Kick-off: reconnaissance mini UAV

Our start-up has promised its first aircraft to mountain rescue and border patrol teams by next season. They work in pairs, off-road, and need to see over the next ridge. We will build a hand-launched reconnaissance mini UAV with a steerable day camera, 60 a year.

What they need:
- One hour aloft. Their chargers serve 22.2 V lithium packs, so we use that voltage.
- Take-off mass up to 6.5 kg, including a payload of 1.2 kg. A night payload will follow, so payloads must be exchangeable in the workshop without cutting the airframe.
- Span up to 2.5 m. Broken down, no piece may exceed 1.2 x 1.0 x 0.4 m, the vehicle's locker.
- Two people with hand tools make it ready in ten minutes.
- One person holds it against a stretched bungee and lets go. The bungee exists: its ring is of 4 mm wire, and it pulls with up to 220 N, about 20 degrees below the flight line.
- It lands in any small clearing, without runway or net, touching down at up to 5 m/s. Camera and airframe must be fit to fly again.
- The camera looks all round without end, and from the horizon ahead through straight down to the horizon behind, at 80 degrees a second. The camera block is chosen: 40 x 32 mm, 75 mm long, 100 g.
- It stands in the sun between flights, with surfaces at up to 60 °C, and the controls must stay free.
- The motor can be made safe from outside while the electronics stay on.

Money: we aim at a build cost of €9,000 each without the ground station, and have €6,000 for tooling before the first ten fly. Shapes will change after those ten. Processes and suppliers are open.

# The design

**What the clearing asks for**

The landing shapes this aircraft more than the flight does. I design for 5.6 kg at take-off, so a touchdown at 5 m/s brings ½ × 5.6 × 5² = 70 J. The camera needs a free view below, so it hangs under the belly, where it would strike first.

A parachute for 5 m/s needs 2 × 55 / (1.225 × 25 × 0.8) = 4.5 m², a canopy 2.4 m across that is repacked after each flight, and unless it hangs the aircraft upside down it still sets the camera down first. Legs under the belly would have to be longer than the 117 mm by which the turret hangs below the belly, and would stand in the picture. So I land the aircraft on its back. Flaps that open 70 degrees, with the elevons full down, throw it over into a deep stall, and four sprung legs on the back meet the ground.

**Wing and balance**

A tail would need about 0.08 m² on a 1 m arm to steady a wing of 0.66 m², which makes a body of some 1.4 m, too long for the locker unless it gets a joint of its own. I choose a swept flying wing of 2.2 m span, with fins at the tips. Its section turns up at the rear to trim it.

The propeller goes in the nose. A pusher would move 0.295 kg of motor and propeller aft by some 800 mm and the mass centre by 0.295 × 800 / 5.6 = 42 mm. My estimate puts only 27 mm between mass centre (x 353) and neutral point (x 380). The 1.2 kg battery lies ahead of the turret for the same reason.

**Legs that take the fall**

Each pair of legs is tied near its tips by a polyurethane strap. Landing swings the legs outward from 27 to at most 72 degrees and stretches the straps. The rear pair carries (353 − 80) / 347 = 79 % of the weight, so its strap is 4 mm thick at 5.1 N/mm, and the front one 1 mm at 1.7 N/mm. Up to the stops the rear strap goes from 20 to 171 mm of stretch and the front one from 16 to 167 mm. That stores 73 + 23 = 96 J, against 70 J plus 5 J for the weight's own travel.

The force peaks midway, with the legs near 50 degrees: 482 N on each rear leg and 155 N on each front one, 1.27 kN in all, or 23 times the weight. Acetal rollers, 24 mm across, let the tips run outward. The legs are milled phenolic laminate. The rear sockets and their frame are 7075 aluminium, because a dragging leg twists them.

The propeller is 382 mm across and would dig in if it stopped upright. The motor's encoder lets the controller park the blades level, both for landing and until the bungee's ring has dropped. The blades fold if struck.

**Shells without moulds**

Moulded glass and aramid shells would be light, but five wing skins and a body need a set of moulds that would use up the tooling money, and the shapes will change after ten aircraft. So the wing skins are 0.6 mm birch plywood, laser-cut and bent hot over simple forms, on laser-cut ribs. That asks for single curvature and straight lines from root to tip. The body has double curvature, so it is sintered in PA12: 1.5 mm where it carries load, 1 mm in hatch and tail cone. It comes in three lengths, none over 380 mm. Joint ribs and servo frames are sintered too. Flat metal pieces are laser-cut, laminate ones milled, and bearing seats are turned.

Elevons and flaps are ABS sheet, which grows more in the sun than their plywood spars. At 40 K of warming a 518 mm elevon grows about 1.9 mm, half at each end, where it has 1.3 mm. Only the horn is bonded to the hinge wire, so the ribs slide.

**Spar and field joint**

The centre spar is an 18 x 0.9 mm square tube, bent to the sweep. Alone it has a second moment of 3,010 mm⁴. Two bonded 7075 caps, 1.2 mm thick, raise that to 7,040 mm⁴. I estimate 145 MPa at the root in the landing.

Each outer panel slides on with a 15.9 mm square joiner. It is of softer 6063 and is meant to yield first, at an estimated 28 g, so that a crash costs a panel and not the centre wing. A dowel sets the incidence, one M4 bolt holds the panel and a floating connector plugs itself in.

**Drives**

Cruise may use 175 W in all. The pack holds 22.2 V × 10 Ah = 222 Wh, and four fifths of that lasts 1.01 h. At full throttle on the ground I expect 37 A and 38 N of thrust, within the 50 A controller and the 60 A pack. At 400 rpm/V that current gives 37 × 0.0239 = 0.88 N m, about 0.85 N m of it at the shaft. That is the motor's peak rating against 0.6 N m continuous, so it is for the climb-out only. A full pack gives 25.2 V, more than the controller's 25 V, and would overload the motor. It needs a controller for that voltage, with a current limit. Cruise takes under 8 A, or 0.19 N m.

As an upper bound for an elevon I take the full dynamic pressure at 23 m/s over its whole face: 324 Pa × 0.518 m × 0.078² m² / 2 = 0.51 N m. The servo gives 0.8 N m, through a parallelogram linkage at 1:1.

The camera sits in a ball of 110 mm. To reach 80 degrees a second in 0.1 s, pan needs 0.011 N m for about 0.54 kg, and tilt 0.004 N m for 0.24 kg. Direct-drive motors of 0.15 and 0.07 N m leave plenty for wind and bearings and have no backlash. Pan turns on two 6805 bearings, tilt on two 6801. A slip ring passes supply and video, so pan has no end.

**Leads, assembly and service**

Battery, boards and turret share one plywood deck, which gets its boards and the turret's mount on the bench. Power leads follow the port side, and a duct in the cowl keeps the motor's leads off its bell. Servo leads run through the ribs. The motor's supply passes through an arming plug on the port side. Pulled out, it cuts the motor only.

The wing frames are bonded in the open, and the skins are then drawn on from the tips. The deck goes onto the keels, then come body, nose, tail and turret. The turret hangs on four screws reached through the hatch, which is how payloads are exchanged. With the arming plug out, the tail cone comes off with three screws and bares the boards.

**Check against the brief**

- Mass, 6.5 kg: not shown yet. The design mass is 5.6 kg, but I now estimate the pieces at 5.8 kg plus 0.1 kg of leads, before glue and paint, which raises the landing's energy by 5 %. The first aircraft must be weighed with a full 1.2 kg payload.
- Payload, 1.2 kg: to be tested. At 23 g it pulls each of the four silicone isolators with 68 N.
- Span, 2.5 m: met, 2,204 mm over the fin screws.
- Locker: met. The centre piece is 830 x 800 x 350 mm, a panel about 855 x 665 x 180 mm.
- One hour at 22.2 V: not met at 175 W, which leaves 2.6 Wh for a climb that takes 14 Wh a minute. Flight tests must show a lower cruise power, or the pack must grow.
- Ten minutes: to be tested. Each panel has one bolt and one plug.
- Bungee: the ring fits, with a throat of 7.6 mm at its narrowest for 4 mm wire. The body's floor under 220 N is to be tested. Holding the aircraft back by hand is not met, since its smooth belly has no handle. Cords in its place would hang slack and could catch a finger, so there are none. It needs a rigid handle for the 220 N. Behind the turret, where the hand is clear of it on release, the bungee's downward pull alone would tip the nose with 220 × sin 20° × 0.3 = 23 N m, more than a wrist should hold. Where the handle goes, and how much of the camera's view it takes, have to be worked out. Once let go, the pull also turns the nose down about the mass centre, with up to 220 × sin 20° × 0.21 = 16 N m. Whether the hook must move aft is still to be calculated.
- Landing at 5 m/s: the straps' 96 J cover a level touchdown on firm ground, with about 20 mm left under the body, but only at their listed stiffness. They must be measured at 60 °C and after long standing under tension, and thickened if too soft. The throw-over itself, a tilted touchdown and soft soil are to be tested. A steady deep stall would sink at √(2 × 55 / (1.225 × 0.66 × 1.2)) = 10.6 m/s, so the aircraft must start its fall at most 5² / (2 × 9.81) = 1.27 m up. A laser sensor under the tail of the deck gives the height, through a slot in the tail cone. It loses the ground as the aircraft turns over, so trials must show at what height to begin, and whether the aircraft can turn over so low. The fall then lasts only 5 / 9.81 = 0.51 s, too short to shed the speed of flight, so the trials must also show that the legs stand the forward speed that is left. The rear sockets are laid out for 100 N of drag, which a leg under 482 N exceeds at a friction of 0.21, so they must first be recalculated and strengthened.
- Camera: travel and speed met, with endless pan, 180 degrees of tilt and drives set for 90 degrees a second. Straight ahead it looks past the whip antenna and through the propeller's disc. The latter comes of a propeller in the nose. Each fin hides about 6 degrees of the horizon. So a clear view all round is not met: these parts must be moved or shortened, or the teams asked whether they accept the gaps.
- Sun, 60 °C: met by calculation for elevons and flaps.
- Motor isolation and payload exchange: met.
- Cost: not costed. Plywood, sintering and laser-cut blanks serve it. The straps are moulded to order, and that mould still has to be designed and paid for. Quotes for 60 a year, and for forms, jigs and moulds, must show whether €9,000 and €6,000 hold.

**Open points**

- The handle isn't in the model that follows, and holds up its release.
- The low throw-over holds up the release too.
- So do the motor controller, the rear leg sockets, the hour aloft and the gaps in the camera's view.

design.py (build123d, millimetres) builds the pieces and their assembly, and ends with product, the parts list, where each made piece names the folder of its shop programs. Its other words: bodies: what moves as one, the first standing still; joins: how the copies of a body hold; joints: a tree, each at 0 in the pose drawn; stops: copies that meet at the end of a range; loops: pins that close a linkage; springs: their two ends; cables: drawn only; order: each copy with the way it comes from, and how far; show: about six seconds of the product at work; yearly: how many are made in a year; spec: the ratings, loads, sizes and flows of such a product; drives: what moves each axis; tools: tool points with their payload; balances: it walks, flies, swims or balances. Part 1 of 4:

FILE: design.py
"""Bird-Eye 400: a hand-launched reconnaissance flying wing that lands on its back."""

import functools
import math
from bisect import bisect

from build123d import *

# Aircraft datum: x aft from the spinner's tip, y to starboard, z up from the thrust line.
# Of a pair of copies the first is the starboard one.
THRUST_Z = 182
GLUE = 0.05
PLY, FRAME_T, LAMINATE = 3, 4, 2

SPAN, SKIN = 2200, 0.6
EDGE_T = 2 * SKIN - 0.04  # every trailing edge is closed: the skin's two ends are pressed together, on a bead of adhesive 6 wide
FIN_T, FIN_EDGE = 3, 1
ROOT_Y, JOINT_Y, PANEL_Y, TIP_Y = 86, 388, 400, SPAN / 2 - FIN_T
ROOT_CHORD, TIP_CHORD = 328, 270
SWEEP, DIHEDRAL = 17.4, 4.1  # of the spar
SPAR_ROOT_X, SPAR_Z, SPAR_SEAT = 266, -44, (0.3, 0.0125)  # the seat in parts of the chord
# Corners of the section in parts of the chord, from the apex of its rear wedge under the wing and back over it, and their radii (negative: hollow).
# The mean line turns up again over the last third. This reflex gives Cm0 +0.03: with its elevons flush the wing trims at about 20 m/s, and with 2 degrees up at 16.
# The mass centre, at x 353, lies 9 % of the chord ahead of the neutral point
APEX = (1.02, -0.006)
AEROFOIL = [APEX, (0.635, -0.051), (0.22, -0.051), (0.1, -0.046), (0.034, -0.036), (-0.028, 0.007),
            (0.038, 0.053), (0.12, 0.074), (0.27, 0.08), (0.43, 0.066), (0.635, 0.024), APEX]
AEROFOIL_RADII = [80, 500, 200, 16, 11, 28, 140, 330, 330, -150]  # the nose is as tight as plywood bends
RIB_END_T, POCKET_END_T = 7, 10  # the section's depth where the ribs end, and where their pockets do
SPAR, SPAR_WALL, SPAR_BEND_Y, SPAR_BEND_R = 18, 0.9, 50, 150
CAP_T, CAP_Y, CAP_TIP = 1.2, (100, 340), 6  # the spar caps: where they begin to taper and end, and how wide
JOINER, JOINER_WALL, JOINER_IN, JOINER_OUT, JOINER_BEND_R = 15.9, 1.2, 150, 80, 130  # 5/8 in tube
JOINER_NOSE_L, JOINER_NOSE_TIP = 8, 10
TUBE_R = 0.5
SPAR_GAP = 5  # between each spar's end and the joiner's bend
INNER_RIB_Y, OUTER_RIB_Y = (180, 300), (520, 636, 750, 865, 980)
RIB_HOLES = [(0.14, 8, 18), (0.45, 22, 18), (0.585, 0, 12)]  # place, stretch, diameter
ROOT_LAP, ROOT_WEB, SLEEVE_WALL, TENON = 10, 2, 2.5, 6
KEEL_Y, KEEL_X, KEEL_TAIL, KEEL_TABS, TAB = 58.5, (190, 462), (630, 8), (215, 452, 600), 20  # the tail's end and its depth there
GRIP_X, GRIP_L = 426, 36
WELL_X, WELL_Y = 186, 62  # from here aft the centre skin's back is open into the body
FENCE_PROUD, FENCE_LIFT, SPIGOT, END_RIB, PRINT_WALL = 3.5, 1.5, 8, 10, 1.2
POD_X, POD_Z, POD_R, POD_TAIL = 269, -69, 10, (345, -63)
TONGUE_U, TONGUE_W, TONGUE_H, TONGUE_PLAY, TONGUE_JAW, PLUG_U, DOWEL_U = 0.15, 14, 10, 0.5, 6.5, 0.45, 0.62
WING_PLUG, PLUG_NOSE, PLUG_FLOAT, PLUG_KEY = (18, 10, 8), (12, 6, 3.5), 0.6, 0.7
DOWEL_D, DOWEL_L, DOWEL_SLOT = 6, 24, 1.2
PITOT_D, PITOT_WALL, PITOT_L, PITOT_OUT = 4, 0.5, 26, 10
FIN_CORNERS = [(836, 0, 4), (931, -151, 4), (826, -144, 12), (501, -2.5, 6)]  # x, z, radius
FIN_KINK, FIN_PROUD, FIN_SCREW_X, FIN_SCREW_Z = (768, 5, 300), 1.2, (530, 630), 8

# ---- Elevons, flaps and their servos
ELEVON_Y, ELEVON_L, FLAP_Y, FLAP_L = 688, 520, 238, 250
ELEVON_LUGS = (-90, 90)
HINGE_AHEAD, COVE_GAP, REAR_SPAR_GAP, END_GAP = 84, 7, 10.5, 2.6
SURFACE_GROWTH, LUG_PLAY, HORN_NOTCH = 0.004, 0.6, 5  # in the sun the ABS outgrows its plywood spar by this part of its length, and is cut as much shorter
WIRE_D, EYE_D, LUG_R, LUG_TAIL = 2, 2.05, 4, 6
HORN, HORN_ROOT, ELEVON_LEAN, FLAP_LEAN = 22, 20, 0, 38
ELEVON_THROW, FLAP_THROW = 25, 70
LINK, SERVO_Z = 88, 16.5  # arm, pushrod and horn make a parallelogram
SERVO_L, SERVO_W, SERVO_H, SERVO_NOSE, SERVO_SPLINE = 35, 15, 32, 8, 5
SERVO_LUG_X, SERVO_LUG_Y, SERVO_LUG_T = (-11.5, 30.5), -21, 2
BAY_X, BAY_Y, BAY_RIM, BAY_TAB, BAY_TOP = (-17, 44), (-38, 14), 3, 7.5, 8
STRUT_Y, STRUT_W, STRUT_PIN, FOOT_Z, FOOT_H, FOOT_T = (-33, 9), 8, 4, 9, 10, 4  # from each servo frame to its foot on the rear spar
CLEVIS_L, CLEVIS_W, CLEVIS_THROAT, ROD_D, ROD_IN, ROD_THREAD = 18, 5, 9, 2, 7, 11

WALL, FAIRING_WALL = 1.5, 1  # cowl and mid body carry load, hatch and tail cone don't
# x, half width, top, bottom, height of the widest line, fullness above and below it
BODY_ROWS = [(38, 24, 24, -24, 0, 2, 2), (80, 43, 41, -37, -6, 2.2, 2.4), (120, 60, 52, -45, -16, 2.3, 3),
             (168, 73, 62, -51, -26, 2.4, 3.6), (230, 81, 71, -56, -30, 2.4, 4), (320, 84, 76, -58, -30, 2.4, 4.4),
             (430, 83, 70, -58, -30, 2.4, 5), (496, 81, 60, -58, -30, 2.4, 5), (580, 79, 46, -59, -30, 2.4, 4.4),
             (680, 78, 30, -60, -30, 2.5, 3.8), (760, 76, 16, -57, -28, 2.6, 3.4), (806, 74, 5, -52, -26, 2.8, 3),
             (830, 68, -11, -41, -26, 3, 3)]
NOSE_X, TAIL_X = BODY_ROWS[0][0], BODY_ROWS[-1][0]
COWL_SEAM, TAIL_SEAM, TAIL_LAP, COLLAR = 86, 463, 12, 3
FRAME_INSET = 2.4
HATCH_X, HATCH_Z, HATCH_GAP, SILL_W, SILL_T = (104, 418), 30, 0.3, 9, 2
OPENING_X, HATCH_SCREW_X, GASKET_T, GASKET_GAP = (122, 394), (113, 404), 3, 2  # the screws stand unevenly, so the hatch fits one way only
HATCH_BOSS, HATCH_SLOT = 8.8, 1.5  # the front screw places the hatch; the rear one's hole is drawn out by what two sintered pieces may differ
FIREWALL_X, FIREWALL_T, FIREWALL_D = 40, 2.5, 44.8
DUCT_X, DUCT_W, DUCT_R, LEAD_R, LEAD_SLOT_Z = 55, 17, 22.5, 25.4, -27.5  # keeps the motor's leads off its bell
INLET_AT, INLET_L, INLET_W, INLET_SLOPE = (44.5, 23, -17), 14.5, 11, 23  # cooling air: the middle of an inlet's front edge, its size, and the skin's slope there
DECK_Z, DECK_PLAN = -22, [(170, 62), (200, 69), (260, 73), (500, 73), (530, 64), (630, 64), (690, 26)]
LEDGE_X, LEDGE_Y, LEDGE_T = (200, 300), 66, 1.5  # where the body is bonded onto the deck
DECK_TOP = DECK_Z + PLY
ANTENNA_AT, ANTENNA_LEAN, ANTENNA_L, ANTENNA_SEAT = (114, 25, -42), 6, 100, 4  # to starboard of the launch line
HOOK_X, HOOK_Z, HOOK_T, HOOK_PAD, HOOK_SCREWS, HOOK_TAP = 118, -44, 6, 4, (9, 18), (6, 7.5)
HOOK_OUTLINE = [(0, 0), (0, -5), (7, -15), (35, -17.5), (36, -15), (34, -14), (22, -11.5), (22, 0)]  # aft and up from its seat

# ---- Landing legs: each pair is tied at its heads by an elastic strap, which takes the fall. The rear pair carries four fifths of the weight,
# and its strap is as much the stronger. The tips run outward on broad rollers, which stand well proud of legs and straps; soil too soft to bear them
# cushions the fall itself. A level fall of 72 J swings the legs about 37 of their 45 degrees, at 22 g, and leaves body and fins 20 off the ground.
LEG_L, LEG_W, LEG_T, LEG_BOSS, LEG_BLEND, LEG_EDGE, LEG_SPLAY, LEG_GIVE = 150, 22, 8, 12, 6, 1.5, 27, 45
HEAD_L, EAR, EAR_LIFT = 36, (14, 13), 1.5  # the strap's pin: below the tip and inboard of it
FRONT_PIVOT, REAR_PIVOT = (80, 54, 22), (427, 85, 18)
SOCKET_T, SOCKET_REACH, SOCKET_CHIN = 8, 13, 7
# Each socket's screws, and the corners of its foot inside the body, as y and z
FRONT_SOCKET = [(20, 23), (30, 5), (27.5, -13)], [(34.5, 15), (36.5, 5), (32, -17.5), (23, -17.5), (24.5, 3), (15.5, 19), (15.5, 26), (22.6, 30), (22.6, 35.4)]
REAR_SOCKET = [(57.5, 33), (70, 5), (72, -11)], [(75.5, 11), (76.5, -15.5), (67.5, -15.5), (64, 9), (53, 30), (53, 37.5), (60, 37.5), (66, 31.4)]
LEG_PIN, ROLLER_PIN, PIN_PLAY, ROOT_SLOT, TIP_SLOT = 5, 3, 0.05, 7, 24
CLIPS = {LEG_PIN: (3.2, 7, 0.6), ROLLER_PIN: (2.3, 6, 0.6)}  # DIN 6799: groove, outside, thickness
STRAP_W, FRONT_STRAP_T, REAR_STRAP_T = 16, 1, 4
ROLLER_D, ROLLER_W, ROLLER_EDGE, ROLLER_BORE = 24, 16, 1, 3.1  # the knob at each tip

# ---- Propeller, 15 x 8 in. Its own z is the aircraft's x
PROP_X, PROP_ANGLE, BLADE_HINGE_R, BLADE_FOLD, BLADE_ROOT_W, BLADE_HEEL = 24, 7, 28, 65, 8, 4.3
# Radius from the hinge, chord, thickness, pitch angle
BLADE_ROWS = [(8, 7.6, 6, 10), (18, 13.5, 5.4, 20), (28, 20, 5, 28), (45, 28, 4.2, 25), (65, 31, 3.5, 20), (85, 30, 3, 17),
              (105, 28, 2.5, 14), (125, 24.5, 2.1, 12), (145, 19.5, 1.7, 11), (163, 10, 1, 10)]
# The springs that hold the blades open: wire, mean radius, whole turns, pitch, and the degrees of preload, which give 100 N mm
SPRING_WIRE, SPRING_R, SPRING_TURNS, SPRING_PITCH, SPRING_FREE = 1.2, 5.5, 8, 1.25, 78
SPRING_BEND, TANG_R, TANG_L, TANG_HOLE, SLEEVE_D, SLEEVE_L, SLEEVE_RIM = 2.4, 7, 4, 1.3, 8.6, 14.5, (12, 0.7)
BLADE_BOLT_L = 35  # ISO 4762 M3: its plain shank passes right through the yoke, and its thread lies in the sleeve
YOKE_W, YOKE_T, STUD_D, STUD_THREAD, BLADE_BOLT_HOLE = 14, 8, 8, 11, 3.1
HUB_D, HUB_Z, SET_SCREW_Z = 16, (11, 37), 32.5
YOKE_PIN, YOKE_PIN_X = (2, 6), -6  # clocks the yoke to the shaft's flat, and so to the motor's encoder
SPINNER_OUT, SPINNER_IN = [(4, 0), (16.5, 14), (22.5, 36.5)], [(10, 11), (17.6, 22), (21, 36.5)]  # radius, z
MOTOR_D, MOTOR_L, MOTOR_PCD, MOTOR_PILOT, SHAFT_D, SHAFT_END, SHAFT_FLAT = 42, 50, 25, 10, 5, 24, 2  # 4250 outrunner face

# ---- Turret. Its own origin is the ball's centre
TURRET_X, TURRET_Z, TURRET_R, TURRET_HOLE, TILT_POSE = 363, -127, 55, 115, 40
DRUM_TOP, DRUM_ROOF, DRUM_LIP, DRUM_WALL = 75, 3, 39, 1.5
BALL_Y, CHEEK_Y, CHEEK_TOP, BALL_WALL, BEZEL_Z = 37.5, (38.5, 43), 32, 1.6, 40
WINDOW_D, WINDOW_T, WINDOW_Z = 44, 2, 48
COVER_SCREWS = [(-22, 23, 45), (22, 23, 45), (0, -29.5, 45)]  # x, z, y of the head's seat
BEZEL_SCREWS, BEZEL_SEAT, ORING_D, ORING_CORD = (46, 46), 42, 55, 2  # the screws stand outside the seal
TILT_STOP_R, TILT_STOP_FLOOR, TILT_STOP_END = 28.5, 32.5, 2.6
CAMERA, CAMERA_BACK, CAMERA_SCREWS, SHELF_T = (40, 32, 64), -28, [(y, z) for y in (-6, 6) for z in (-14, 22)], 3
GYRO = (20, 20, 4)
BEARING_6805, BEARING_6801 = (25, 37, 7, 28.8), (12, 21, 5, 14.9)  # bore, outside, width, inner ring's outside
SPINDLE_FLANGE, SPINDLE_PCD, PAN_BEARING_Z, PAN_NUT_D, PAN_MOTOR_Z, PAN_TOP = (42, 4), 34, 83, 24, 104, 121
PAN_MOTOR, TILT_MOTOR = (50, 30, 20, 10), (35, 20, 11, 7)  # stator, rotor and bore diameters, height
PAN_HOUSING_D, PAN_FLANGE, PAN_PCD, CLAMP_PCD, CLAMP_T = 53, (72, 4), 63, 42.5, 1.5
CLAMP_NIP = 0.3  # the outer rings stand proud of their seat, so that the clamp bears on them even at their least width
LABYRINTH, SKIRT_GAP = 0.5, 1  # the housing's skirt hangs round the spindle's flange and touches nothing: no seal brakes the pan motor
SLIP_RING, SLIP_ROTOR_D, DRIVER_HOLES, DRIVER_LIFT, PLATE_T = (12.4, 20), 6, 30.5, 8, 2
ISOLATOR_PCD, ISOLATOR = 130, (12, 15)
TRUNNION_Y, TRUNNION_FLANGE, TRUNNION_PCD, TRUNNION_BORE, TILT_BEARING_Y, TILT_MOTOR_Y = 27.5, (34, 2), 27, 7, 32.5, 41.5  # the screws stand clear of the bearing
TILT_HOUSING_D, TILT_FLANGE, TILT_PCD = 38, (51, 2), 45
TILT_SHIM = (20.8, 18.4, 1.5)  # behind each outer ring: a spacer on the motor's side, a wave spring on the other

# ---- Supply and avionics on the deck
BATTERY_X, BATTERY, BATTERY_STRAP_X, BATTERY_STRAP_W = 126, (168, 72, 56), (200, 278), 20
ESC_AT, ESC, ESC_HOLES = (206, -53), (48, 24, 11), 56
BATTERY_STOP_L, BATTERY_STOP_Y, BATTERY_STOP_Z = 8, 24, (4, 16)
TOWER_FOOT, TOWER_PAD, TOWER_BOLT_Y, TOWER_WALL, TOWER_BACK = (10.5, 52, 3), 10, 21, 2, 1.5  # the stop behind the battery, which carries its socket
XT60, BATTERY_SOCKET_Z, ARMING_AT = (16, 16, 8), 36, (480, -74)
BOARD_AT, BOARD, BOARD_CORNER, BOARD_HOLES, BOARD_LIFT = (492, -24), (100, 62, 1.6), 3, (92, 54), 6
# The middles of the sockets on the power board
BOARD_SOCKETS = {"battery": (-34, -22), "arming": (2, -22), "motor": (21, -22), "starboard elevon": (-36, 26), "starboard flap": (-24.5, 26),
                 "port elevon": (-13, 26), "port flap": (-1.5, 26), "turret": (9.5, 26), "radio": (18.5, 26), "video": (27.5, 26), "autopilot": (45.5, 5)}
XT60_PITCH = 7.2
AUTOPILOT_AT, AUTOPILOT, AUTOPILOT_PITCH, DAMPER_T = (486, 37), (82, 50, 16), (18, 24), 3
MODULE_X, MODULE_Y, MODULE, MODULE_HOLES = 586, 26, (56, 42, 13), 64
GPS_X, GPS = 660, (44, 12)
HEIGHT_X, HEIGHT_SENSOR, HEIGHT_SLOT = 634, (21.5, 35, 13.5), (32, 14)  # under the deck, looking down through a slot in the tail cone

LOW = (Align.CENTER, Align.CENTER, Align.MIN)
HIGH = (Align.CENTER, Align.CENTER, Align.MAX)
CUT, KEEP = Mode.SUBTRACT, Mode.INTERSECT


def sin(degrees):
    return math.sin(math.radians(degrees))


def cos(degrees):
    return math.cos(math.radians(degrees))


def tan(degrees):
    return math.tan(math.radians(degrees))


def polar(diameter, angles):
    return [(diameter / 2 * cos(a), diameter / 2 * sin(a)) for a in angles]


def corners_of(length, width):
    return [(i * length / 2, j * width / 2) for i in (-1, 1) for j in (-1, 1)]


def block(xs, ys, zs):
    """A box between two values on each axis."""
    (x0, x1), (y0, y1), (z0, z1) = sorted(xs), sorted(ys), sorted(zs)
    return Solid.make_box(x1 - x0, y1 - y0, z1 - z0, Plane((x0, y0, z0)))


def peg(diameter, z0, z1, place=Location()):
    """A cylinder along the z axis of a place."""
    return Solid.make_cylinder(diameter / 2, z1 - z0, Plane((0, 0, z0))).moved(place)


def facing(origin, z_dir, x_dir=None):
    return Plane(origin, x_dir=x_dir, z_dir=z_dir).location


def to_port(place, thickness=None):
    """The mirror image of a starboard place. A flat piece, whose thickness is given, is turned over."""
    plane = Plane(place)
    origin, x_dir, z_dir = (Vector(v.X, -v.Y, v.Z) for v in (plane.origin, plane.x_dir, plane.z_dir))
    return facing(origin, z_dir, x_dir) if thickness is None else facing(origin + z_dir * thickness, -z_dir, x_dir)


def half_section(*points):
    """What a round piece is revolved from: radius and z."""
    return Face(Wire.make_polygon([(r, 0, z) for r, z in points]))


def inset_corners(corners, insets):
    """The corners of a clockwise chain after each side has moved inward."""
    points = [Vector(p) for p in corners]
    normals = [(b - a).normalized().cross(Vector(0, 0, 1)) for a, b in zip(points, points[1:])]
    moved = [points[0] + normals[0] * insets[0]]
    for point, m, n, d, e in zip(points[1:], normals, normals[1:], insets, insets[1:]):
        moved.append(point + Vector(d * n.Y - e * m.Y, e * m.X - d * n.X) / m.cross(n).Z)
    return moved + [points[-1] + normals[-1] * insets[-1]]


def rounded_chain(corners, radii, inset=0):
    """Lines and tangent arcs through corners; inset is one size, or one for each side, and a hollow corner's radius is negative."""
    insets = inset if isinstance(inset, list) else [inset] * (len(corners) - 1)
    points = inset_corners(corners, insets)
    edges, start = [], points[0]
    for before, corner, after, radius, d in zip(points, points[1:], points[2:], radii, insets):
        way_in, way_out = (corner - before).normalized(), (after - corner).normalized()
        reach = abs(radius - d) * tan(way_in.get_angle(way_out) / 2)
        edges.append(Edge.make_line(start, corner - way_in * reach))
        start = corner + way_out * reach
        edges.append(Edge.make_tangent_arc(corner - way_in * reach, way_in, start))
    return edges + [Edge.make_line(start, points[-1])]


def closed(chain):
    """The face inside an open chain of edges. Where its first and last lines cross, as inside a skin's trailing edge, it ends there."""
    first, *between, last = chain
    if (last @ 1 - first @ 0).dot(last @ 0 - first @ 1) < 0:
        meet = first.find_intersection_points(last)[0]
        return Face(Wire([Edge.make_line(meet, first @ 1), *between, Edge.make_line(last @ 0, meet)]))
    return Face(Wire([*chain, Edge.make_line(last @ 1, first @ 0)]))


def profile(corners, radii, inset=0):
    return closed(rounded_chain(corners, radii, inset))


def arcs_through(points):
    return [Edge.make_three_point_arc(*points[k:k + 3]) for k in range(0, len(points) - 2, 2)]


# ======================================================================== Wing


def chord(y):
    return ROOT_CHORD + (TIP_CHORD - ROOT_CHORD) * max(y - ROOT_Y, 0) / (TIP_Y - ROOT_Y)


def spar_point(y):
    return Vector(SPAR_ROOT_X + max(y - ROOT_Y, 0) * tan(SWEEP), y, SPAR_Z + max(y - PANEL_Y, 0) * tan(DIHEDRAL) / cos(SWEEP))


def mean_line(u):
    """The height halfway between the section's two faces."""
    heights = [v0 + (v1 - v0) * (u - u0) / (u1 - u0) for (u0, v0), (u1, v1) in zip(AEROFOIL, AEROFOIL[1:]) if min(u0, u1) <= u < max(u0, u1)]
    return sum(heights) / 2


def wing_point(y, u, v=None):
    return spar_point(y) + Vector(u - SPAR_SEAT[0], 0, (mean_line(u) if v is None else v) - SPAR_SEAT[1]) * chord(y)


LOW_SLOPE, TOP_SLOPE = ((APEX[1] - v) / (APEX[0] - u) for u, v in (AEROFOIL[1], AEROFOIL[-2]))


def wing_corners(y, end=EDGE_T):
    """The section's corners as x and z, cut square where its rear wedge is that deep."""
    ahead = end / (LOW_SLOPE - TOP_SLOPE) / chord(y)
    low, top = ((APEX[0] - ahead, APEX[1] - slope * ahead) for slope in (LOW_SLOPE, TOP_SLOPE))
    return [(p.X, p.Z) for p in (wing_point(y, u, v) for u, v in (low, *AEROFOIL[1:-1], top))]


def station(y):
    """The plane of a rib: the aircraft's x and z, looking outboard."""
    return Plane.XZ.offset(-y)


def wing_section(y, inset=0, end=EDGE_T):
    return station(y) * profile(wing_corners(y, end), AEROFOIL_RADII, inset)


def wing_solid(y0, y1, inset=0, end=EDGE_T):
    return Solid.make_loft([wing_section(y, inset, end).outer_wire() for y in (y0, y1)], ruled=True)


def rear_wedge(y):
    """The wedge of the two flat rear faces: its edge's direction, and each face's way aft."""
    apex = wing_point(y, *APEX)
    along = (wing_point(y + 1, *APEX) - apex).normalized()
    ways = [apex - wing_point(y, u, v) for u, v in (AEROFOIL[1], AEROFOIL[-2])]
    return along, [(w - along * w.dot(along)).normalized() for w in ways]


WEDGE = rear_wedge(ELEVON_Y)[1][0].get_angle(rear_wedge(ELEVON_Y)[1][1]) / 2
NOSE_R = HINGE_AHEAD * sin(WEDGE)
SURFACE_CHORD = HINGE_AHEAD - EDGE_T / 2 / tan(WEDGE)


def hinge(y):
    """A control surface's place: y along its hinge, x aft through its middle."""
    along, (low, top) = rear_wedge(y)
    aft = (low + top).normalized()
    origin = wing_point(y, *APEX) - aft * HINGE_AHEAD
    return facing(origin + along * ((y - origin.Y) / along.Y), aft.cross(along), aft)


def bay_floor(y):
    """The flat middle of the lower skin: how far it lies under a hinge, its tilt, and the pushrod's slope against it."""
    rear, front, beside = (Plane(hinge(y)).to_local_coords(wing_point(y + out, *AEROFOIL[k])) for k, out in ((1, 0), (2, 0), (1, 1)))
    up = (rear - front).cross(beside - rear).normalized()
    depth = -up.dot(rear)
    return depth, math.degrees(math.atan2(up.X, up.Z)), math.degrees(math.asin((SERVO_Z - depth) / LINK))


def bay(y):
    """A servo's place: on the lower skin, under the output shaft, in the pushrod's plane."""
    depth, tilt, slope = bay_floor(y)
    return hinge(y) * Rot(0, tilt, 0) * Pos(-LINK * cos(slope), 0, -depth)


SPAR_WAY = Vector(sin(SWEEP), cos(SWEEP), 0)
SPAR_ACROSS = Vector(cos(SWEEP), -sin(SWEEP), 0)
PANEL_WAY = SPAR_WAY * cos(DIHEDRAL) + Vector(0, 0, sin(DIHEDRAL))
FENCE_Y = (JOINT_Y + PANEL_Y) / 2
PANEL_ROOT_Y = PANEL_Y + 0.1
OUTER_SPAR_L = round((TIP_Y - 6 - PANEL_Y) / PANEL_WAY.Y) - SPAR_GAP
ON_EDGE = Rot(90, 0, 0)  # stands a flat piece up in a place's x and z
SKIN_FIT = SKIN + 2 * GLUE  # what is bonded inside the skin stands so far under its surface
CAPPED_SPAR = SPAR + 2 * (GLUE + CAP_T)


def at_joint(u, v=None):
    """A place on the wing joint's face, with y the way that the panel slides off."""
    return facing(wing_point(PANEL_Y, u, v), (0, 0, 1), SPAR_ACROSS)


SPAR_JOINT = at_joint(*SPAR_SEAT)
OUTER_SPAR_PLACE = SPAR_JOINT * Rot(DIHEDRAL, 0, 0)
TONGUE_IN = (PANEL_Y - FENCE_Y) / cos(SWEEP)
WING_BOLT = at_joint(TONGUE_U) * Pos(0, -TONGUE_IN, -TONGUE_H / 2 - TONGUE_PLAY - TONGUE_JAW) * Rot(180, 0, 0)  # the seat of its head
WING_BOLT_L = 20
PITOT_PLACE = facing(wing_point(FENCE_Y, 0) - Vector(FENCE_PROUD + PITOT_OUT, 0, 0), (1, 0, 0))
FIN_SCREWS = [facing((x, TIP_Y, FIN_SCREW_Z), (0, 1, 0)) for x in FIN_SCREW_X]
LEADING_X, (TRAILING_X, TRAILING_Z) = wing_section(0).bounding_box().min.X, wing_corners(0)[-1]
GRIP_U = SPAR_SEAT[0] + (GRIP_X - SPAR_ROOT_X) / ROOT_CHORD
GRIP = facing(wing_point(0, GRIP_U, APEX[1] - LOW_SLOPE * (APEX[0] - GRIP_U)), (-LOW_SLOPE, 0, 1), (1, 0, LOW_SLOPE)) * Pos(0, 0, SKIN + GLUE)


def make_centre_skin():
    with BuildPart() as part:
        extrude(wing_section(ROOT_Y), 2 * ROOT_Y, dir=(0, -1, 0))
        extrude(wing_section(ROOT_Y, SKIN), 2 * ROOT_Y, dir=(0, -1, 0), mode=CUT)
        add(block((WELL_X, TAIL_X), (-WELL_Y, WELL_Y), (TRAILING_Z - EDGE_T / 2, 0)), mode=CUT)
        add(peg(TURRET_HOLE, TURRET_Z, SPAR_Z, Pos(TURRET_X, 0)), mode=CUT)
    return part.part


def swept_skin(y0, y1, surface_y, surface_l):
    with BuildPart() as part:
        add(wing_solid(y0, y1))
        add(wing_solid(y0, y1, SKIN), mode=CUT)
        reach = surface_l / 2 + END_GAP
        with Locations(hinge(surface_y)):
            add(block((-COVE_GAP, HINGE_AHEAD), (-reach, reach), (-20, 20)), mode=CUT)
            add(block((-REAR_SPAR_GAP, 0), (-HORN_NOTCH / 2, HORN_NOTCH / 2), (-20, 0)), mode=CUT)  # the horn swings into this notch
        with Locations(bay(surface_y)):
            add(block(BAY_X, BAY_Y, (-2, 2)), mode=CUT)
    return part.part


def mirrored(shape):
    with BuildPart() as part:
        add(shape)
        mirror(about=Plane.XZ, mode=Mode.REPLACE)
    return part.part


@functools.cache
def make_starboard_inner_skin():
    return swept_skin(ROOT_Y, JOINT_Y, FLAP_Y, FLAP_L)


def make_port_inner_skin():
    return mirrored(make_starboard_inner_skin())


@functools.cache
def make_starboard_outer_skin():
    return swept_skin(PANEL_ROOT_Y, TIP_Y, ELEVON_Y, ELEVON_L)


def make_port_outer_skin():
    return mirrored(make_starboard_outer_skin())


SPAR_BEND_X = SPAR_ROOT_X - (ROOT_Y - SPAR_BEND_Y) * tan(SWEEP)
SPAR_LEG = (PANEL_Y - SPAR_BEND_Y) / cos(SWEEP) - SPAR_GAP
CENTRE_SPAR_PATH = [(SPAR_LEG * sin(SWEEP), -SPAR_BEND_Y - SPAR_LEG * cos(SWEEP)), (0, -SPAR_BEND_Y),
                    (0, SPAR_BEND_Y), (SPAR_LEG * sin(SWEEP), SPAR_BEND_Y + SPAR_LEG * cos(SWEEP))]
JOINER_PATH = [(0, -JOINER_IN), (0, 0), (JOINER_OUT * sin(DIHEDRAL), JOINER_OUT * cos(DIHEDRAL))]


def bent_square_tube(corners, radius, size, wall):
    path = Wire(rounded_chain(corners, [radius] * (len(corners) - 2)))
    with BuildPart() as part:
        with BuildSketch(Plane(path @ 0, x_dir=(0, 0, 1), z_dir=path % 0)):
            RectangleRounded(size, size, TUBE_R)
            Rectangle(size - 2 * wall, size - 2 * wall, mode=CUT)
        sweep(path=path)
    return part.part


def make_centre_spar():
    return bent_square_tube(CENTRE_SPAR_PATH, SPAR_BEND_R, SPAR, SPAR_WALL)


def make_spar_cap():
    """One is bonded over the centre spar and one under it. In a 22 g landing the root then sees about 145 MPa, and yields at about 36 g."""
    x, taper = (CAP_Y[0] - SPAR_BEND_Y) * tan(SWEEP), (CAP_Y[1] - CAP_Y[0]) / cos(SWEEP)
    path = [(x, -CAP_Y[0]), *CENTRE_SPAR_PATH[1:3], (x, CAP_Y[0])]
    fore, aft = (rounded_chain(path, [SPAR_BEND_R] * 2, side * SPAR / 2) for side in (-1, 1))
    with BuildPart() as part:
        with BuildSketch():
            add(Face(Wire([*fore, Edge.make_line(fore[-1] @ 1, aft[-1] @ 1), *aft[::-1], Edge.make_line(aft[0] @ 0, fore[0] @ 0)])))
            with Locations(Pos(path[-1]) * Rot(0, 0, -SWEEP), Pos(path[0]) * Rot(0, 0, 180 + SWEEP)):
                Polygon((-SPAR / 2, 0), (SPAR / 2, 0), (CAP_TIP / 2, taper), (-CAP_TIP / 2, taper), align=None)
        extrude(amount=CAP_T)
    return part.part


def make_wing_joiner():
    """The weakest link of the spar: it yields at about 28 g, so that a crash costs an outer panel and not the centre wing."""
    return bent_square_tube(JOINER_PATH, JOINER_BEND_R, JOINER, JOINER_WALL)


def make_joiner_nose():
    """Plugs the joiner's free end, and leads it into the centre spar from 3 aside."""
    with BuildPart() as part:
        for z, size in ((0, JOINER - 0.2), (JOINER_NOSE_L, JOINER_NOSE_TIP)):
            with BuildSketch(Plane.XY.offset(z)):
                RectangleRounded(size, size, 1)
        loft()
        Box(JOINER - 2 * JOINER_WALL - 0.2, JOINER - 2 * JOINER_WALL - 0.2, JOINER_NOSE_L, align=HIGH)
        chamfer(part.edges().group_by(Axis.Z)[0], 0.5)
        Cylinder(JOINER_NOSE_TIP / 2 - 1.5, 2 * JOINER_NOSE_L, mode=CUT)
    return part.part


def make_outer_spar():
    with BuildPart() as part:
        with BuildSketch(Plane.XZ):
            RectangleRounded(SPAR, SPAR, TUBE_R)
            Rectangle(SPAR - 2 * SPAR_WALL, SPAR - 2 * SPAR_WALL, mode=CUT)
        extrude(amount=-OUTER_SPAR_L)
    return part.part


def rib_holes(y):
    with BuildSketch() as sketch:
        for u, stretch, diameter in RIB_HOLES:
            with Locations((wing_point(y, u).X, wing_point(y, u).Z)):
                if stretch:
                    SlotCenterToCenter(stretch, diameter)
                else:
                    Circle(diameter / 2)
    return sketch.sketch


def sides_of(corners):
    return [(Vector(b) - Vector(a)).normalized() for a, b in zip(corners, corners[1:])]


def rib_crossing(y, surface_y):
    """Where a rib meets the middle of a rear spar: how far along that spar, and the point."""
    middle = Plane(hinge(surface_y) * Pos(-REAR_SPAR_GAP - PLY / 2, 0))
    along = (y - middle.origin.Y) / middle.y_dir.Y
    return along, middle.origin + middle.y_dir * along


def rib(y, surface_y=None):
    """A plywood rib whose middle stands at y. Its square edges clear the swept skin on both faces; ahead of a surface it ends in a tenon."""
    corners, seat, rise = wing_corners(y, RIB_END_T), spar_point(y), DIHEDRAL * (y > PANEL_Y)
    drift = spar_point(y + PLY / 2) - seat
    with BuildPart() as part:
        with BuildSketch():
            insets = [SKIN_FIT + abs(side.Y * drift.X - side.X * drift.Z) for side in sides_of(corners)]
            add(profile(corners, [radius + drift.X for radius in AEROFOIL_RADII], insets))
            with Locations((seat.X, seat.Z)):
                slant = PLY * tan(SWEEP) + 0.3
                Rectangle(SPAR / cos(SWEEP) + slant, SPAR / cos(rise) + 2 * drift.Z + 4 * GLUE, rotation=rise * sin(SWEEP), mode=CUT)
                if y < CAP_Y[1]:
                    cap_w = SPAR + (CAP_TIP - SPAR) * (y - CAP_Y[0]) / (CAP_Y[1] - CAP_Y[0])
                    Rectangle(cap_w / cos(SWEEP) + 2 * slant, CAPPED_SPAR + 4 * GLUE, mode=CUT)
            add(rib_holes(y), mode=CUT)
            if surface_y:
                crossing = rib_crossing(y, surface_y)[1]
                with Locations((crossing.X - 0.75 * PLY, crossing.Z)):
                    Rectangle(2 * HINGE_AHEAD, 2 * SPAR, align=(Align.MIN, Align.CENTER), mode=CUT)
                    Rectangle(PLY + 0.4, TENON, align=(Align.MIN, Align.CENTER))
        extrude(amount=PLY)
    return part.part


@functools.cache
def make_starboard_root_rib():
    """The centre skin and the inner skin each lap onto its flange, and its sleeve takes the wing's twist from the spar."""
    inboard, outboard = ROOT_Y - ROOT_LAP, ROOT_Y + ROOT_LAP
    seat = facing(spar_point(ROOT_Y), (0, 0, 1), SPAR_ACROSS)
    # It comes in along the spar, so the faces of its inboard flange that look aft are eased
    eased = [SKIN_FIT + max(0, -side.Y) * ROOT_LAP * tan(SWEEP) for side in sides_of(wing_corners(ROOT_Y))]
    with BuildPart() as pockets:
        add(wing_solid(inboard - 1, ROOT_Y - ROOT_WEB / 2, SKIN_FIT + PRINT_WALL + 0.4, POCKET_END_T))
        add(wing_solid(ROOT_Y + ROOT_WEB / 2, outboard + 1, SKIN_FIT + PRINT_WALL, POCKET_END_T))
        with Locations(seat):
            Box(SPAR + 2 * SLEEVE_WALL, 80, CAPPED_SPAR + 2 * SLEEVE_WALL, mode=CUT)
    with BuildPart() as part:
        loft([wing_section(y, inset, RIB_END_T) for y, inset in ((inboard, eased), (ROOT_Y, SKIN_FIT), (outboard, SKIN_FIT))], ruled=True)
        add(pockets.part, mode=CUT)
        extrude(station(ROOT_Y) * rib_holes(ROOT_Y), ROOT_WEB, both=True, mode=CUT)
        with Locations(seat):
            Box(SPAR + 0.3, 80, CAPPED_SPAR + 0.3, mode=CUT)
    return part.part


def make_port_root_rib():
    return mirrored(make_starboard_root_rib())


def make_inner_rib_a():
    return rib(INNER_RIB_Y[0], FLAP_Y)


def make_inner_rib_b():
    return rib(INNER_RIB_Y[1], FLAP_Y)


def make_outer_rib_a():
    return rib(OUTER_RIB_Y[0], ELEVON_Y)


def make_outer_rib_b():
    return rib(OUTER_RIB_Y[1], ELEVON_Y)


def make_outer_rib_c():
    return rib(OUTER_RIB_Y[2], ELEVON_Y)


def make_outer_rib_d():
    return rib(OUTER_RIB_Y[3], ELEVON_Y)


def make_outer_rib_e():
    return rib(OUTER_RIB_Y[4])


KEEL_HOLES = [(215, 0, 18), (320, 50, 18), (410, 24, 16)]  # x, stretch, diameter


def make_keel():
    """Stands on the lower skin, bridges the spar and carries the deck, whose avionics ride on its tail."""
    under = rounded_chain(wing_corners(0), AEROFOIL_RADII, SKIN_FIT)[:7]
    nose, heel = under[-1] @ 1, under[0] @ 0 + (under[0] % 0) * ((KEEL_X[1] - (under[0] @ 0).X) / (under[0] % 0).X)
    with BuildPart() as part:
        with BuildSketch():
            with BuildLine():
                add(under[1:])
                Polyline(nose, (nose.X, DECK_Z), (KEEL_TAIL[0], DECK_Z), (KEEL_TAIL[0], DECK_Z - KEEL_TAIL[1]), heel, under[0] @ 1)
            make_face()
            with Locations((KEEL_X[0], 0)):
                Rectangle(100, 200, align=(Align.MAX, Align.CENTER), mode=CUT)
            with Locations([(x, DECK_Z) for x in KEEL_TABS]):
                Rectangle(TAB, 2 * PLY)
            with Locations((SPAR_BEND_X + (KEEL_Y - SPAR_BEND_Y) * tan(SWEEP) + 1, SPAR_Z + CAPPED_SPAR / 2 + GLUE)):
                Rectangle(SPAR + 4, 2 * SPAR, align=(Align.CENTER, Align.MAX), mode=CUT)
            for x, stretch, diameter in KEEL_HOLES:
                with Locations((x, SPAR_Z + 3)):
                    if stretch:
                        SlotCenterToCenter(stretch, diameter, mode=CUT)
                    else:
                        Circle(diameter / 2, mode=CUT)
        extrude(amount=PLY)
    return part.part


def make_grip_plate():
    """Backs the skin between the keels, where the launching hand carries the aircraft."""
    with BuildPart() as part:
        Box(GRIP_L, 2 * (KEEL_Y - GLUE), PLY, align=(Align.MIN, Align.CENTER, Align.MIN))
    return part.part


def joint_bosses(y0, y1):
    """Pads round the spar, the plug and the dowel, from y0 to y1."""
    with BuildPart() as part:
        for place, width, height in ((SPAR_JOINT, SPAR + 4, 60), (at_joint(PLUG_U), WING_PLUG[0] + 4, WING_PLUG[2] + 4), (at_joint(DOWEL_U), DOWEL_D + 6, 60)):
            with Locations(place):
                Box(width, 80, height)
        add(block((0, 1000), (y0, y1), (-100, 100)), mode=KEEP)
    return part.part


def plug_seat():
    return block(*((-size / 2, size / 2) for size in (WING_PLUG[0] + 0.2, 80, WING_PLUG[2] + 0.2))).moved(at_joint(PLUG_U))


def dowel_slot():
    """Long fore and aft, so that the dowel sets the panel's incidence only; its mouth is flared."""
    with BuildPart() as part:
        for y, flare in ((-40, 0), (-2.5, 0), (2.5, 2.5)):
            with BuildSketch(Plane(at_joint(DOWEL_U) * Pos(0, y) * ON_EDGE)):
                SlotCenterToCenter(DOWEL_SLOT, DOWEL_D + 0.3 + flare)
        loft(ruled=True)
    return part.part


@functools.cache
def junction_rib():
    """Ends the centre wing, stands proud of both skins as a low fence, and houses the wing bolt in its pod.
    The joiner and the dowel place the panel; its tongue is free all round, and the bolt pins it between the two jaws."""
    fence = [(x, z + FENCE_LIFT) for x, z in wing_corners(FENCE_Y)]
    inboard, half_w, half_h = JOINT_Y - SPIGOT, TONGUE_W / 2 + TONGUE_PLAY, TONGUE_H / 2 + TONGUE_PLAY
    with BuildPart() as pocket:
        add(wing_solid(inboard - 1, JOINT_Y + 2 * PRINT_WALL, SKIN_FIT + PRINT_WALL, POCKET_END_T))
        extrude(station(PANEL_Y - PRINT_WALL) * profile(fence, AEROFOIL_RADII, PRINT_WALL - FENCE_PROUD), PANEL_Y - JOINT_Y - 2 * PRINT_WALL, dir=(0, -1, 0))
        add([joint_bosses(inboard - 2, PANEL_Y), peg(PITOT_D + 5, 0, PITOT_L - 2, PITOT_PLACE), block((fence[0][0] - 30, 1000), (0, 1000), (-100, 0))], mode=CUT)
        add(block((-half_w - 2, half_w + 2), (-TONGUE_IN - 8.5, 20), (-30, half_h + 5)).moved(at_joint(TONGUE_U)), mode=CUT)
    with BuildPart() as part:
        with BuildSketch(station(PANEL_Y)):
            add(profile(fence, AEROFOIL_RADII, -FENCE_PROUD))
            with BuildLine():
                heel = Vector(POD_X + POD_R * sin(7), POD_Z - POD_R * cos(7))
                ThreePointArc(heel, (POD_X - POD_R, POD_Z), (POD_X, POD_Z + POD_R))
                Polyline((POD_X, POD_Z + POD_R), (POD_X + POD_R, SPAR_Z), (POD_TAIL[0], SPAR_Z), POD_TAIL, heel)
            make_face()
        extrude(amount=PANEL_Y - JOINT_Y)
        add(wing_solid(inboard, JOINT_Y + 1, SKIN_FIT, RIB_END_T))
        add(pocket.part, mode=CUT)
        add([plug_seat(), dowel_slot()], mode=CUT)
        with Locations(SPAR_JOINT):
            Box(SPAR + 0.2, 80, SPAR + 0.2, mode=CUT)
        with Locations(at_joint(TONGUE_U)):
            add(block((-half_w, half_w), (-TONGUE_IN - 7, 20), (-half_h, half_h)), mode=CUT)
        add([peg(4.3, -WING_BOLT_L - 1, 0, WING_BOLT), peg(5, -TONGUE_JAW - 1, 0, WING_BOLT), peg(7.8, 0, 40, WING_BOLT)], mode=CUT)
    return part.part


def make_starboard_junction_rib():
    with BuildPart() as part:
        add(junction_rib())
        add(peg(PITOT_D + 0.2, 0, PITOT_L, PITOT_PLACE), mode=CUT)
    return part.part


def make_port_junction_rib():
    return mirrored(junction_rib())


@functools.cache
def make_starboard_panel_rib():
    """The outer panel's root: a tongue for the wing bolt, and seats for spar, plug and dowel."""
    outboard = PANEL_ROOT_Y + END_RIB
    with BuildPart() as pocket:
        add(wing_solid(PANEL_ROOT_Y + 2, outboard + 1, SKIN_FIT + PRINT_WALL, POCKET_END_T))
        add(joint_bosses(PANEL_Y, outboard + 2), mode=CUT)
    with BuildPart() as tongue:
        add(block((-TONGUE_W / 2, TONGUE_W / 2), (-TONGUE_IN - 6, 6), (-TONGUE_H / 2, TONGUE_H / 2)))
        chamfer(tongue.edges().group_by(Axis.Y)[0], 1.2)
    with BuildPart() as part:
        add(wing_solid(PANEL_ROOT_Y, outboard, SKIN_FIT, RIB_END_T))
        add(pocket.part, mode=CUT)
        add(tongue.part.moved(at_joint(TONGUE_U)))
        add([plug_seat(), peg(DOWEL_D + 0.1, -40, 40, at_joint(DOWEL_U) * ON_EDGE), peg(4.8, -WING_BOLT_L, 0, WING_BOLT)], mode=CUT)
        with Locations(OUTER_SPAR_PLACE):
            Box(SPAR + 0.2, 80, SPAR + 0.2, mode=CUT)
    return part.part


def make_port_panel_rib():
    return mirrored(make_starboard_panel_rib())


@functools.cache
def make_starboard_tip_rib():
    inboard = TIP_Y - END_RIB - 6
    with BuildPart() as pocket:
        add(wing_solid(inboard - 1, TIP_Y - PRINT_WALL, SKIN_FIT + PRINT_WALL, POCKET_END_T))
        add([peg(10, -10, 0, place) for place in FIN_SCREWS], mode=CUT)
        add(block((-SPAR / 2 - 1.5, SPAR / 2 + 1.5), (0, 1000), (-30, 30)).moved(OUTER_SPAR_PLACE), mode=CUT)
    with BuildPart() as part:
        add(wing_solid(inboard, TIP_Y, SKIN_FIT, RIB_END_T))
        add(pocket.part, mode=CUT)
        add(block((-SPAR / 2 - 0.1, SPAR / 2 + 0.1), (0, SPAR_GAP + OUTER_SPAR_L + 0.1), (-SPAR / 2 - 0.1, SPAR / 2 + 0.1)).moved(OUTER_SPAR_PLACE), mode=CUT)
        add([peg(5, -11, 1, place) for place in FIN_SCREWS], mode=CUT)
    return part.part


def make_port_tip_rib():
    return mirrored(make_starboard_tip_rib())


def fin_outline():
    """Follows the tip section's back, then hangs down and aft. Clockwise from the middle of its rear edge."""
    nose, *back = inset_corners(wing_corners(TIP_Y), [-FIN_PROUD] * (len(AEROFOIL) - 1))[5:-2]
    nose += (back[0] - nose) * ((FIN_CORNERS[-1][0] - nose.X) / (back[0].X - nose.X))
    rows = [*FIN_CORNERS[1:], *((p.X, p.Y, r) for p, r in zip([nose, *back], AEROFOIL_RADII[4:])), FIN_KINK, FIN_CORNERS[0]]
    start = (Vector(FIN_CORNERS[0][:2]) + Vector(FIN_CORNERS[1][:2])) / 2
    return Wire(rounded_chain([start, *(row[:2] for row in rows), start], [row[2] for row in rows]))


def make_fin():
    with BuildPart() as part:
        extrude(Face(fin_outline()), FIN_T, dir=(0, 0, 1))
        fillet(part.edges().group_by(Axis.Z)[0] + part.edges().group_by(Axis.Z)[-1], FIN_EDGE)
        with Locations([(x, FIN_SCREW_Z, FIN_T) for x in FIN_SCREW_X]):
            Hole(4.5 / 2)
    return part.part


def make_pitot_tube():
    return ring(PITOT_D, PITOT_D - 2 * PITOT_WALL, PITOT_L)


# ======================================================================== Elevons, flaps, linkages


def wedge_edges(aft, inset=0):
    """A control surface's section: two flats, and a nose that is round about the hinge."""
    radius = NOSE_R - inset
    low, top = ([(radius * sin(WEDGE), side * radius * cos(WEDGE)), (aft, side * (radius - aft * sin(WEDGE)) / cos(WEDGE))] for side in (-1, 1))
    return [Edge.make_line(*low[::-1]), Edge.make_three_point_arc(low[0], (-radius, 0), top[0]), Edge.make_line(*top)]


def cold_length(length):
    return round(length * (1 - SURFACE_GROWTH))


def surface_skin(length, lugs):
    """A closed tube: its two ends meet at the trailing edge, and are bonded there."""
    with BuildPart() as part:
        extrude(Plane.XZ * closed(wedge_edges(SURFACE_CHORD)), cold_length(length) / 2, both=True)
        extrude(Plane.XZ * closed(wedge_edges(SURFACE_CHORD, SKIN)), length / 2, both=True, mode=CUT)
        add(block((-LUG_R, HORN_ROOT + 0.1), (-LAMINATE / 2 - 0.1, LAMINATE / 2 + 0.1), (-20, 0)), mode=CUT)
        for y in lugs:
            add(block((-20, 2), (y - LAMINATE / 2 - LUG_PLAY, y + LAMINATE / 2 + LUG_PLAY), (-20, 20)), mode=CUT)
    return part.part


def make_elevon_skin():
    return surface_skin(ELEVON_L, ELEVON_LUGS)


def make_flap_skin():
    return surface_skin(FLAP_L, ())


def make_surface_rib():
    """Carries the hinge wire in an elevon or flap, and closes the wing beside it."""
    with BuildPart() as part:
        with BuildSketch():
            add(closed(wedge_edges(SURFACE_CHORD - 7, SKIN_FIT)))
            Circle(WIRE_D / 2 + GLUE, mode=CUT)
        extrude(amount=LAMINATE)
    return part.part


def horn_pin(y, lean):
    angle = lean - bay_floor(y)[1]
    return Vector(HORN * sin(angle), -HORN * cos(angle))


def horn(y, lean):
    pin = horn_pin(y, lean)
    across = pin.normalized().cross(Vector(0, 0, 1)) * 3
    top = [(x, (HINGE_AHEAD - x) * tan(WEDGE) - SKIN_FIT) for x in (1, HORN_ROOT)]
    with BuildPart() as part:
        with BuildSketch():
            with BuildLine():
                Polyline(pin + across, across, (-3, 2), *top, (HORN_ROOT, -NOSE_R), pin - across)
                ThreePointArc(pin - across, pin + pin.normalized() * 3, pin + across)
            make_face()
            Circle(WIRE_D / 2 + GLUE, mode=CUT)
            with Locations(pin):
                Circle(EYE_D / 2, mode=CUT)
        extrude(amount=LAMINATE)
    return part.part


def make_elevon_horn():
    return horn(ELEVON_Y, ELEVON_LEAN)


def make_flap_horn():
    return horn(FLAP_Y, FLAP_LEAN)


def make_hinge_lug():
    """Its tail is bonded through the rear spar, up to the shoulders."""
    with BuildPart() as part:
        with BuildSketch():
            Circle(LUG_R)
            Rectangle(REAR_SPAR_GAP, 2 * LUG_R, align=(Align.MAX, Align.CENTER))
            Rectangle(REAR_SPAR_GAP + PLY, LUG_TAIL, align=(Align.MAX, Align.CENTER))
            Circle(EYE_D / 2, mode=CUT)
        extrude(amount=LAMINATE)
    return part.part


def lug_places(length, between):
    return [-(length + END_GAP) / 2, *between, (length + END_GAP) / 2]


def surface_rib_places(length, between):
    beside, end = [y + math.copysign(LAMINATE + LUG_PLAY, y) for y in between], (cold_length(length) - LAMINATE) / 2
    return [-end, *beside, end]


def closer_places(length):
    return [side * (length / 2 + END_GAP + LAMINATE / 2) for side in (-1, 1)]


def rear_spar(surface_y, length, between, ribs):
    """Its mortises space and square the ribs, and take the hinge lugs and the servo frame's two pins."""
    line = Plane(hinge(surface_y))
    pins = [line.to_local_coords((bay(surface_y) * FRAME_FOOT * Pos(PLY / 2, y)).position) for y in STRUT_Y]
    with BuildPart() as part:
        with BuildSketch():
            Rectangle(length + 14, 2 * ((HINGE_AHEAD + REAR_SPAR_GAP) * tan(WEDGE) - SKIN_FIT))
            with Locations([(y, 0) for y in lug_places(length, between)]):
                Rectangle(LAMINATE + 0.2, LUG_TAIL + 0.2, mode=CUT)
            with Locations([(rib_crossing(y, surface_y)[0], 0) for y in ribs]):
                Rectangle(PLY * (1 + line.y_dir.X) / line.y_dir.Y + 0.2, TENON + 0.3, rotation=math.degrees(math.asin(line.z_dir.Y)), mode=CUT)
            with Locations([(pin.Y, pin.Z) for pin in pins]):
                Circle(STRUT_PIN / 2 + 0.1, mode=CUT)
        extrude(amount=PLY)
    return part.part


def make_elevon_spar():
    return rear_spar(ELEVON_Y, ELEVON_L, ELEVON_LUGS, OUTER_RIB_Y[:-1])

def make_flap_spar():
    return rear_spar(FLAP_Y, FLAP_L, (), INNER_RIB_Y)


def wire(diameter, length):
    with BuildPart() as part:
        Cylinder(diameter / 2, length)
    return part.part


def make_elevon_wire():
    return wire(WIRE_D, ELEVON_L + 2 * END_GAP - 0.4)


def make_flap_wire():
    return wire(WIRE_D, FLAP_L + 2 * END_GAP - 0.4)


ROD_L = round(LINK - 2 * (CLEVIS_L - ROD_IN))
BAY_SCREWS = [(x + i * BAY_TAB / 2, y + j * BAY_TAB / 2) for x, i in zip(BAY_X, (1, -1)) for y, j in zip(BAY_Y, (1, -1))]
BAY_FLOOR, STRUT_END = SKIN_FIT, LINK - REAR_SPAR_GAP - PLY - 0.13
FRAME_FOOT = Pos(STRUT_END, 0, FOOT_Z) * Rot(0, -bay_floor(ELEVON_Y)[1], 0)  # the face that is bonded to the rear spar


def make_pushrod():
    """M2 at both ends: the clevises are screwed on to set the surface's neutral, and locked by nuts."""
    return wire(ROD_D, ROD_L)


@functools.cache
def make_starboard_servo_frame():
    lug_top = SERVO_Z + SERVO_LUG_T / 2
    with BuildPart() as part:
        add(block((BAY_X[0] - BAY_RIM, BAY_X[1] + BAY_RIM), (BAY_Y[0] - BAY_RIM, BAY_Y[1] + BAY_RIM), (BAY_FLOOR, BAY_TOP)))
        add(block(BAY_X, BAY_Y, (0, BAY_TOP)), mode=CUT)
        with Locations([(x, y, BAY_FLOOR) for x, y in BAY_SCREWS]):
            Box(BAY_TAB, BAY_TAB, BAY_TOP - BAY_FLOOR, align=LOW)
            Cylinder(1.8 / 2, BAY_TOP, align=LOW, mode=CUT)
        for x, wall, way in zip(SERVO_LUG_X, BAY_X, (-1, 1)):
            ys = (SERVO_LUG_Y - 8, SERVO_LUG_Y + 8)
            add(block((x + way * 4.5, wall + way * BAY_RIM), ys, (BAY_FLOOR, BAY_TOP)))
            add(block((x + way * 4.5, x + way * 7.5), ys, (BAY_FLOOR, lug_top + 5.5)))
            add(block((x - way * 3.2, x + way * 7.5), ys, (lug_top, lug_top + 5.5)))
            add(peg(1.8, lug_top, lug_top + 6, Pos(x, SERVO_LUG_Y)), mode=CUT)
        for y in STRUT_Y:
            with BuildSketch(Plane.XZ.offset(-y)):
                heel = STRUT_END - FOOT_T / 2
                Polygon((BAY_X[1], BAY_FLOOR), (BAY_X[1] + BAY_RIM, BAY_FLOOR + 0.3), (heel, FOOT_Z - FOOT_H / 2 + 0.5), (heel, FOOT_Z + FOOT_H / 2 - 0.5), (BAY_X[1], BAY_TOP), align=None)
            extrude(amount=STRUT_W / 2, both=True)
            add(peg(STRUT_PIN, 0, PLY, FRAME_FOOT * Pos(0, y) * Rot(0, 90, 0)))
        add(block((-FOOT_T, 0), BAY_Y, (-FOOT_H / 2, FOOT_H / 2)).moved(FRAME_FOOT))
    return part.part


def make_port_servo_frame():
    return mirrored(make_starboard_servo_frame())


def make_servo_cover():
    with BuildPart() as part:
        with BuildSketch():
            with Locations((sum(BAY_X) / 2, sum(BAY_Y) / 2)):
                RectangleRounded(BAY_X[1] - BAY_X[0] - 0.5, BAY_Y[1] - BAY_Y[0] - 0.5, 1)
            with Locations((BAY_X[0] + 2.5, 0)):
                Rectangle(100, CLEVIS_W + 1.5, align=(Align.MIN, Align.CENTER), mode=CUT)
            with Locations(BAY_SCREWS):
                Circle(2.4 / 2, mode=CUT)
        extrude(amount=SKIN)
    return part.part


def make_servo_case():
    """15 mm wing servo with flat lugs; z is the output's axis, 0 the arm's plane."""
    with BuildPart() as part:
        add(block((-SERVO_NOSE, SERVO_L - SERVO_NOSE), (-SERVO_W / 2, SERVO_W / 2), (-SERVO_SPLINE - SERVO_H, -SERVO_SPLINE)))
        fillet(part.edges().filter_by(Axis.Z), 1.5)
        with BuildSketch(Plane.XZ):
            with Locations((sum(SERVO_LUG_X) / 2, SERVO_LUG_Y)):
                RectangleRounded(SERVO_LUG_X[1] - SERVO_LUG_X[0] + 7, 12, 3)
            with Locations([(x, SERVO_LUG_Y) for x in SERVO_LUG_X]):
                Circle(2.4 / 2, mode=CUT)
        extrude(amount=SERVO_LUG_T / 2, both=True)
        add(peg(6.1, -SERVO_SPLINE - 6, 0), mode=CUT)
    return part.part


def make_servo_output():
    with BuildPart() as part:
        with BuildSketch():
            Polygon((0, -4.5), (HORN, -2.5), (HORN, 2.5), (0, 4.5), align=None)
            Circle(4.5)
            with Locations((HORN, 0)):
                Circle(2.5)
                Circle(EYE_D / 2, mode=CUT)
        extrude(amount=LAMINATE / 2, both=True)
        add([peg(9, -SERVO_SPLINE + 0.1, 0), peg(6, -SERVO_SPLINE - 5.9, 0)])
    return part.part


def make_clevis():
    """Its pin is z, its shank x."""
    with BuildPart() as part:
        with BuildSketch():
            Circle(CLEVIS_W / 2)
            Rectangle(CLEVIS_THROAT + 2, CLEVIS_W, align=(Align.MIN, Align.CENTER))
            Circle(WIRE_D / 2 - 0.02, mode=CUT)
        extrude(amount=CLEVIS_W / 2, both=True)
        Box(2 * CLEVIS_THROAT, 2 * CLEVIS_W, LAMINATE + 0.2, mode=CUT)
        add(peg(4, CLEVIS_THROAT + 1, CLEVIS_L, Rot(0, 90, 0)))
        add(peg(ROD_D, CLEVIS_L - ROD_IN - 1, CLEVIS_L, Rot(0, 90, 0)), mode=CUT)
    return part.part


def make_wing_socket():
    """Keyed six-way blind-mate pair, whose contacts float in the socket's flared mouth; y = 0 is the joint's face."""
    with BuildPart() as part:
        Box(WING_PLUG[0], WING_PLUG[1] + 4, WING_PLUG[2], align=(Align.CENTER, Align.MAX, Align.CENTER))
        with Locations((-PLUG_KEY, 0)):
            Box(*(size + 2 * PLUG_FLOAT for size in PLUG_NOSE), align=(Align.CENTER, Align.MAX, Align.CENTER), mode=CUT)
        chamfer(part.faces().sort_by(Axis.Y)[-1].inner_wires()[0].edges(), 0.6)
    return part.part


def make_wing_plug():
    with BuildPart() as part:
        with Locations((0, 0.1)):
            Box(WING_PLUG[0], WING_PLUG[1] - 0.1, WING_PLUG[2], align=(Align.CENTER, Align.MIN, Align.CENTER))
        with Locations((-PLUG_KEY, 0.1)):
            Box(*PLUG_NOSE, align=(Align.CENTER, Align.MAX, Align.CENTER))
        chamfer(part.edges().group_by(Axis.Y)[0], 0.8)
    return part.part


# ======================================================================== Body


def body_row(x):
    """The body's sizes at x, on curves through the rows that never overshoot them."""
    rates = [[(v - u) / (b[0] - a[0]) for u, v in zip(a, b)] for a, b in zip(BODY_ROWS, BODY_ROWS[1:])]
    slopes = [rates[0], *([2 * p * q / (p + q) if p * q > 0 else 0 for p, q in zip(a, b)] for a, b in zip(rates, rates[1:])), rates[-1]]
    k = min(max(bisect([row[0] for row in BODY_ROWS], x) - 1, 0), len(rates) - 1)
    h = BODY_ROWS[k + 1][0] - BODY_ROWS[k][0]
    t = (x - BODY_ROWS[k][0]) / h
    return [(1 + 2 * t) * (1 - t) ** 2 * a + t * (1 - t) ** 2 * h * p + t * t * (3 - 2 * t) * b + t * t * (t - 1) * h * q
            for a, b, p, q in zip(BODY_ROWS[k], BODY_ROWS[k + 1], slopes[k], slopes[k + 1])][1:]


def half_width(x, z):
    width, top, _, mid, full, _ = body_row(x)
    return width * (1 - ((z - mid) / (top - mid)) ** full) ** (1 / full)


def body_points(x, inset=0, wall=0, count=32):
    """Points round the section at x, as y and z. inset is measured in the section, wall square to the skin."""
    width, top, bottom, mid, full_above, full_below = body_row(x)
    less = [inset + wall * math.hypot(1, b - a) for a, b in zip(body_row(x - 0.5), body_row(x + 0.5))]
    points = []
    for k in range(count):
        c, s = cos(360 * k / count), sin(360 * k / count)
        height, full = (top - mid - less[1], full_above) if s >= 0 else (mid - bottom - less[2], full_below)
        reach = (abs(c) ** full + abs(s) ** full) ** (-1 / full)
        points.append(((width - less[0]) * reach * c, mid + height * reach * s))
    return points


@functools.cache
def body_solid(wall=0):
    stations = [*range(NOSE_X, TAIL_X - 40, 24), TAIL_X - 30, TAIL_X - 17, TAIL_X - 7, TAIL_X - wall]
    rings = [[Vector(x, y, z) for y, z in body_points(x, wall=wall)] for x in stations]
    return Solid.make_loft([Wire([Edge.make_spline(ring, periodic=True, parameters=list(range(len(ring) + 1)))]) for ring in rings])


def hoop(x, inset):
    """The section at x, drawn in arcs."""
    points = body_points(x, inset)
    return Face(Wire(arcs_through(points + points[:1])))
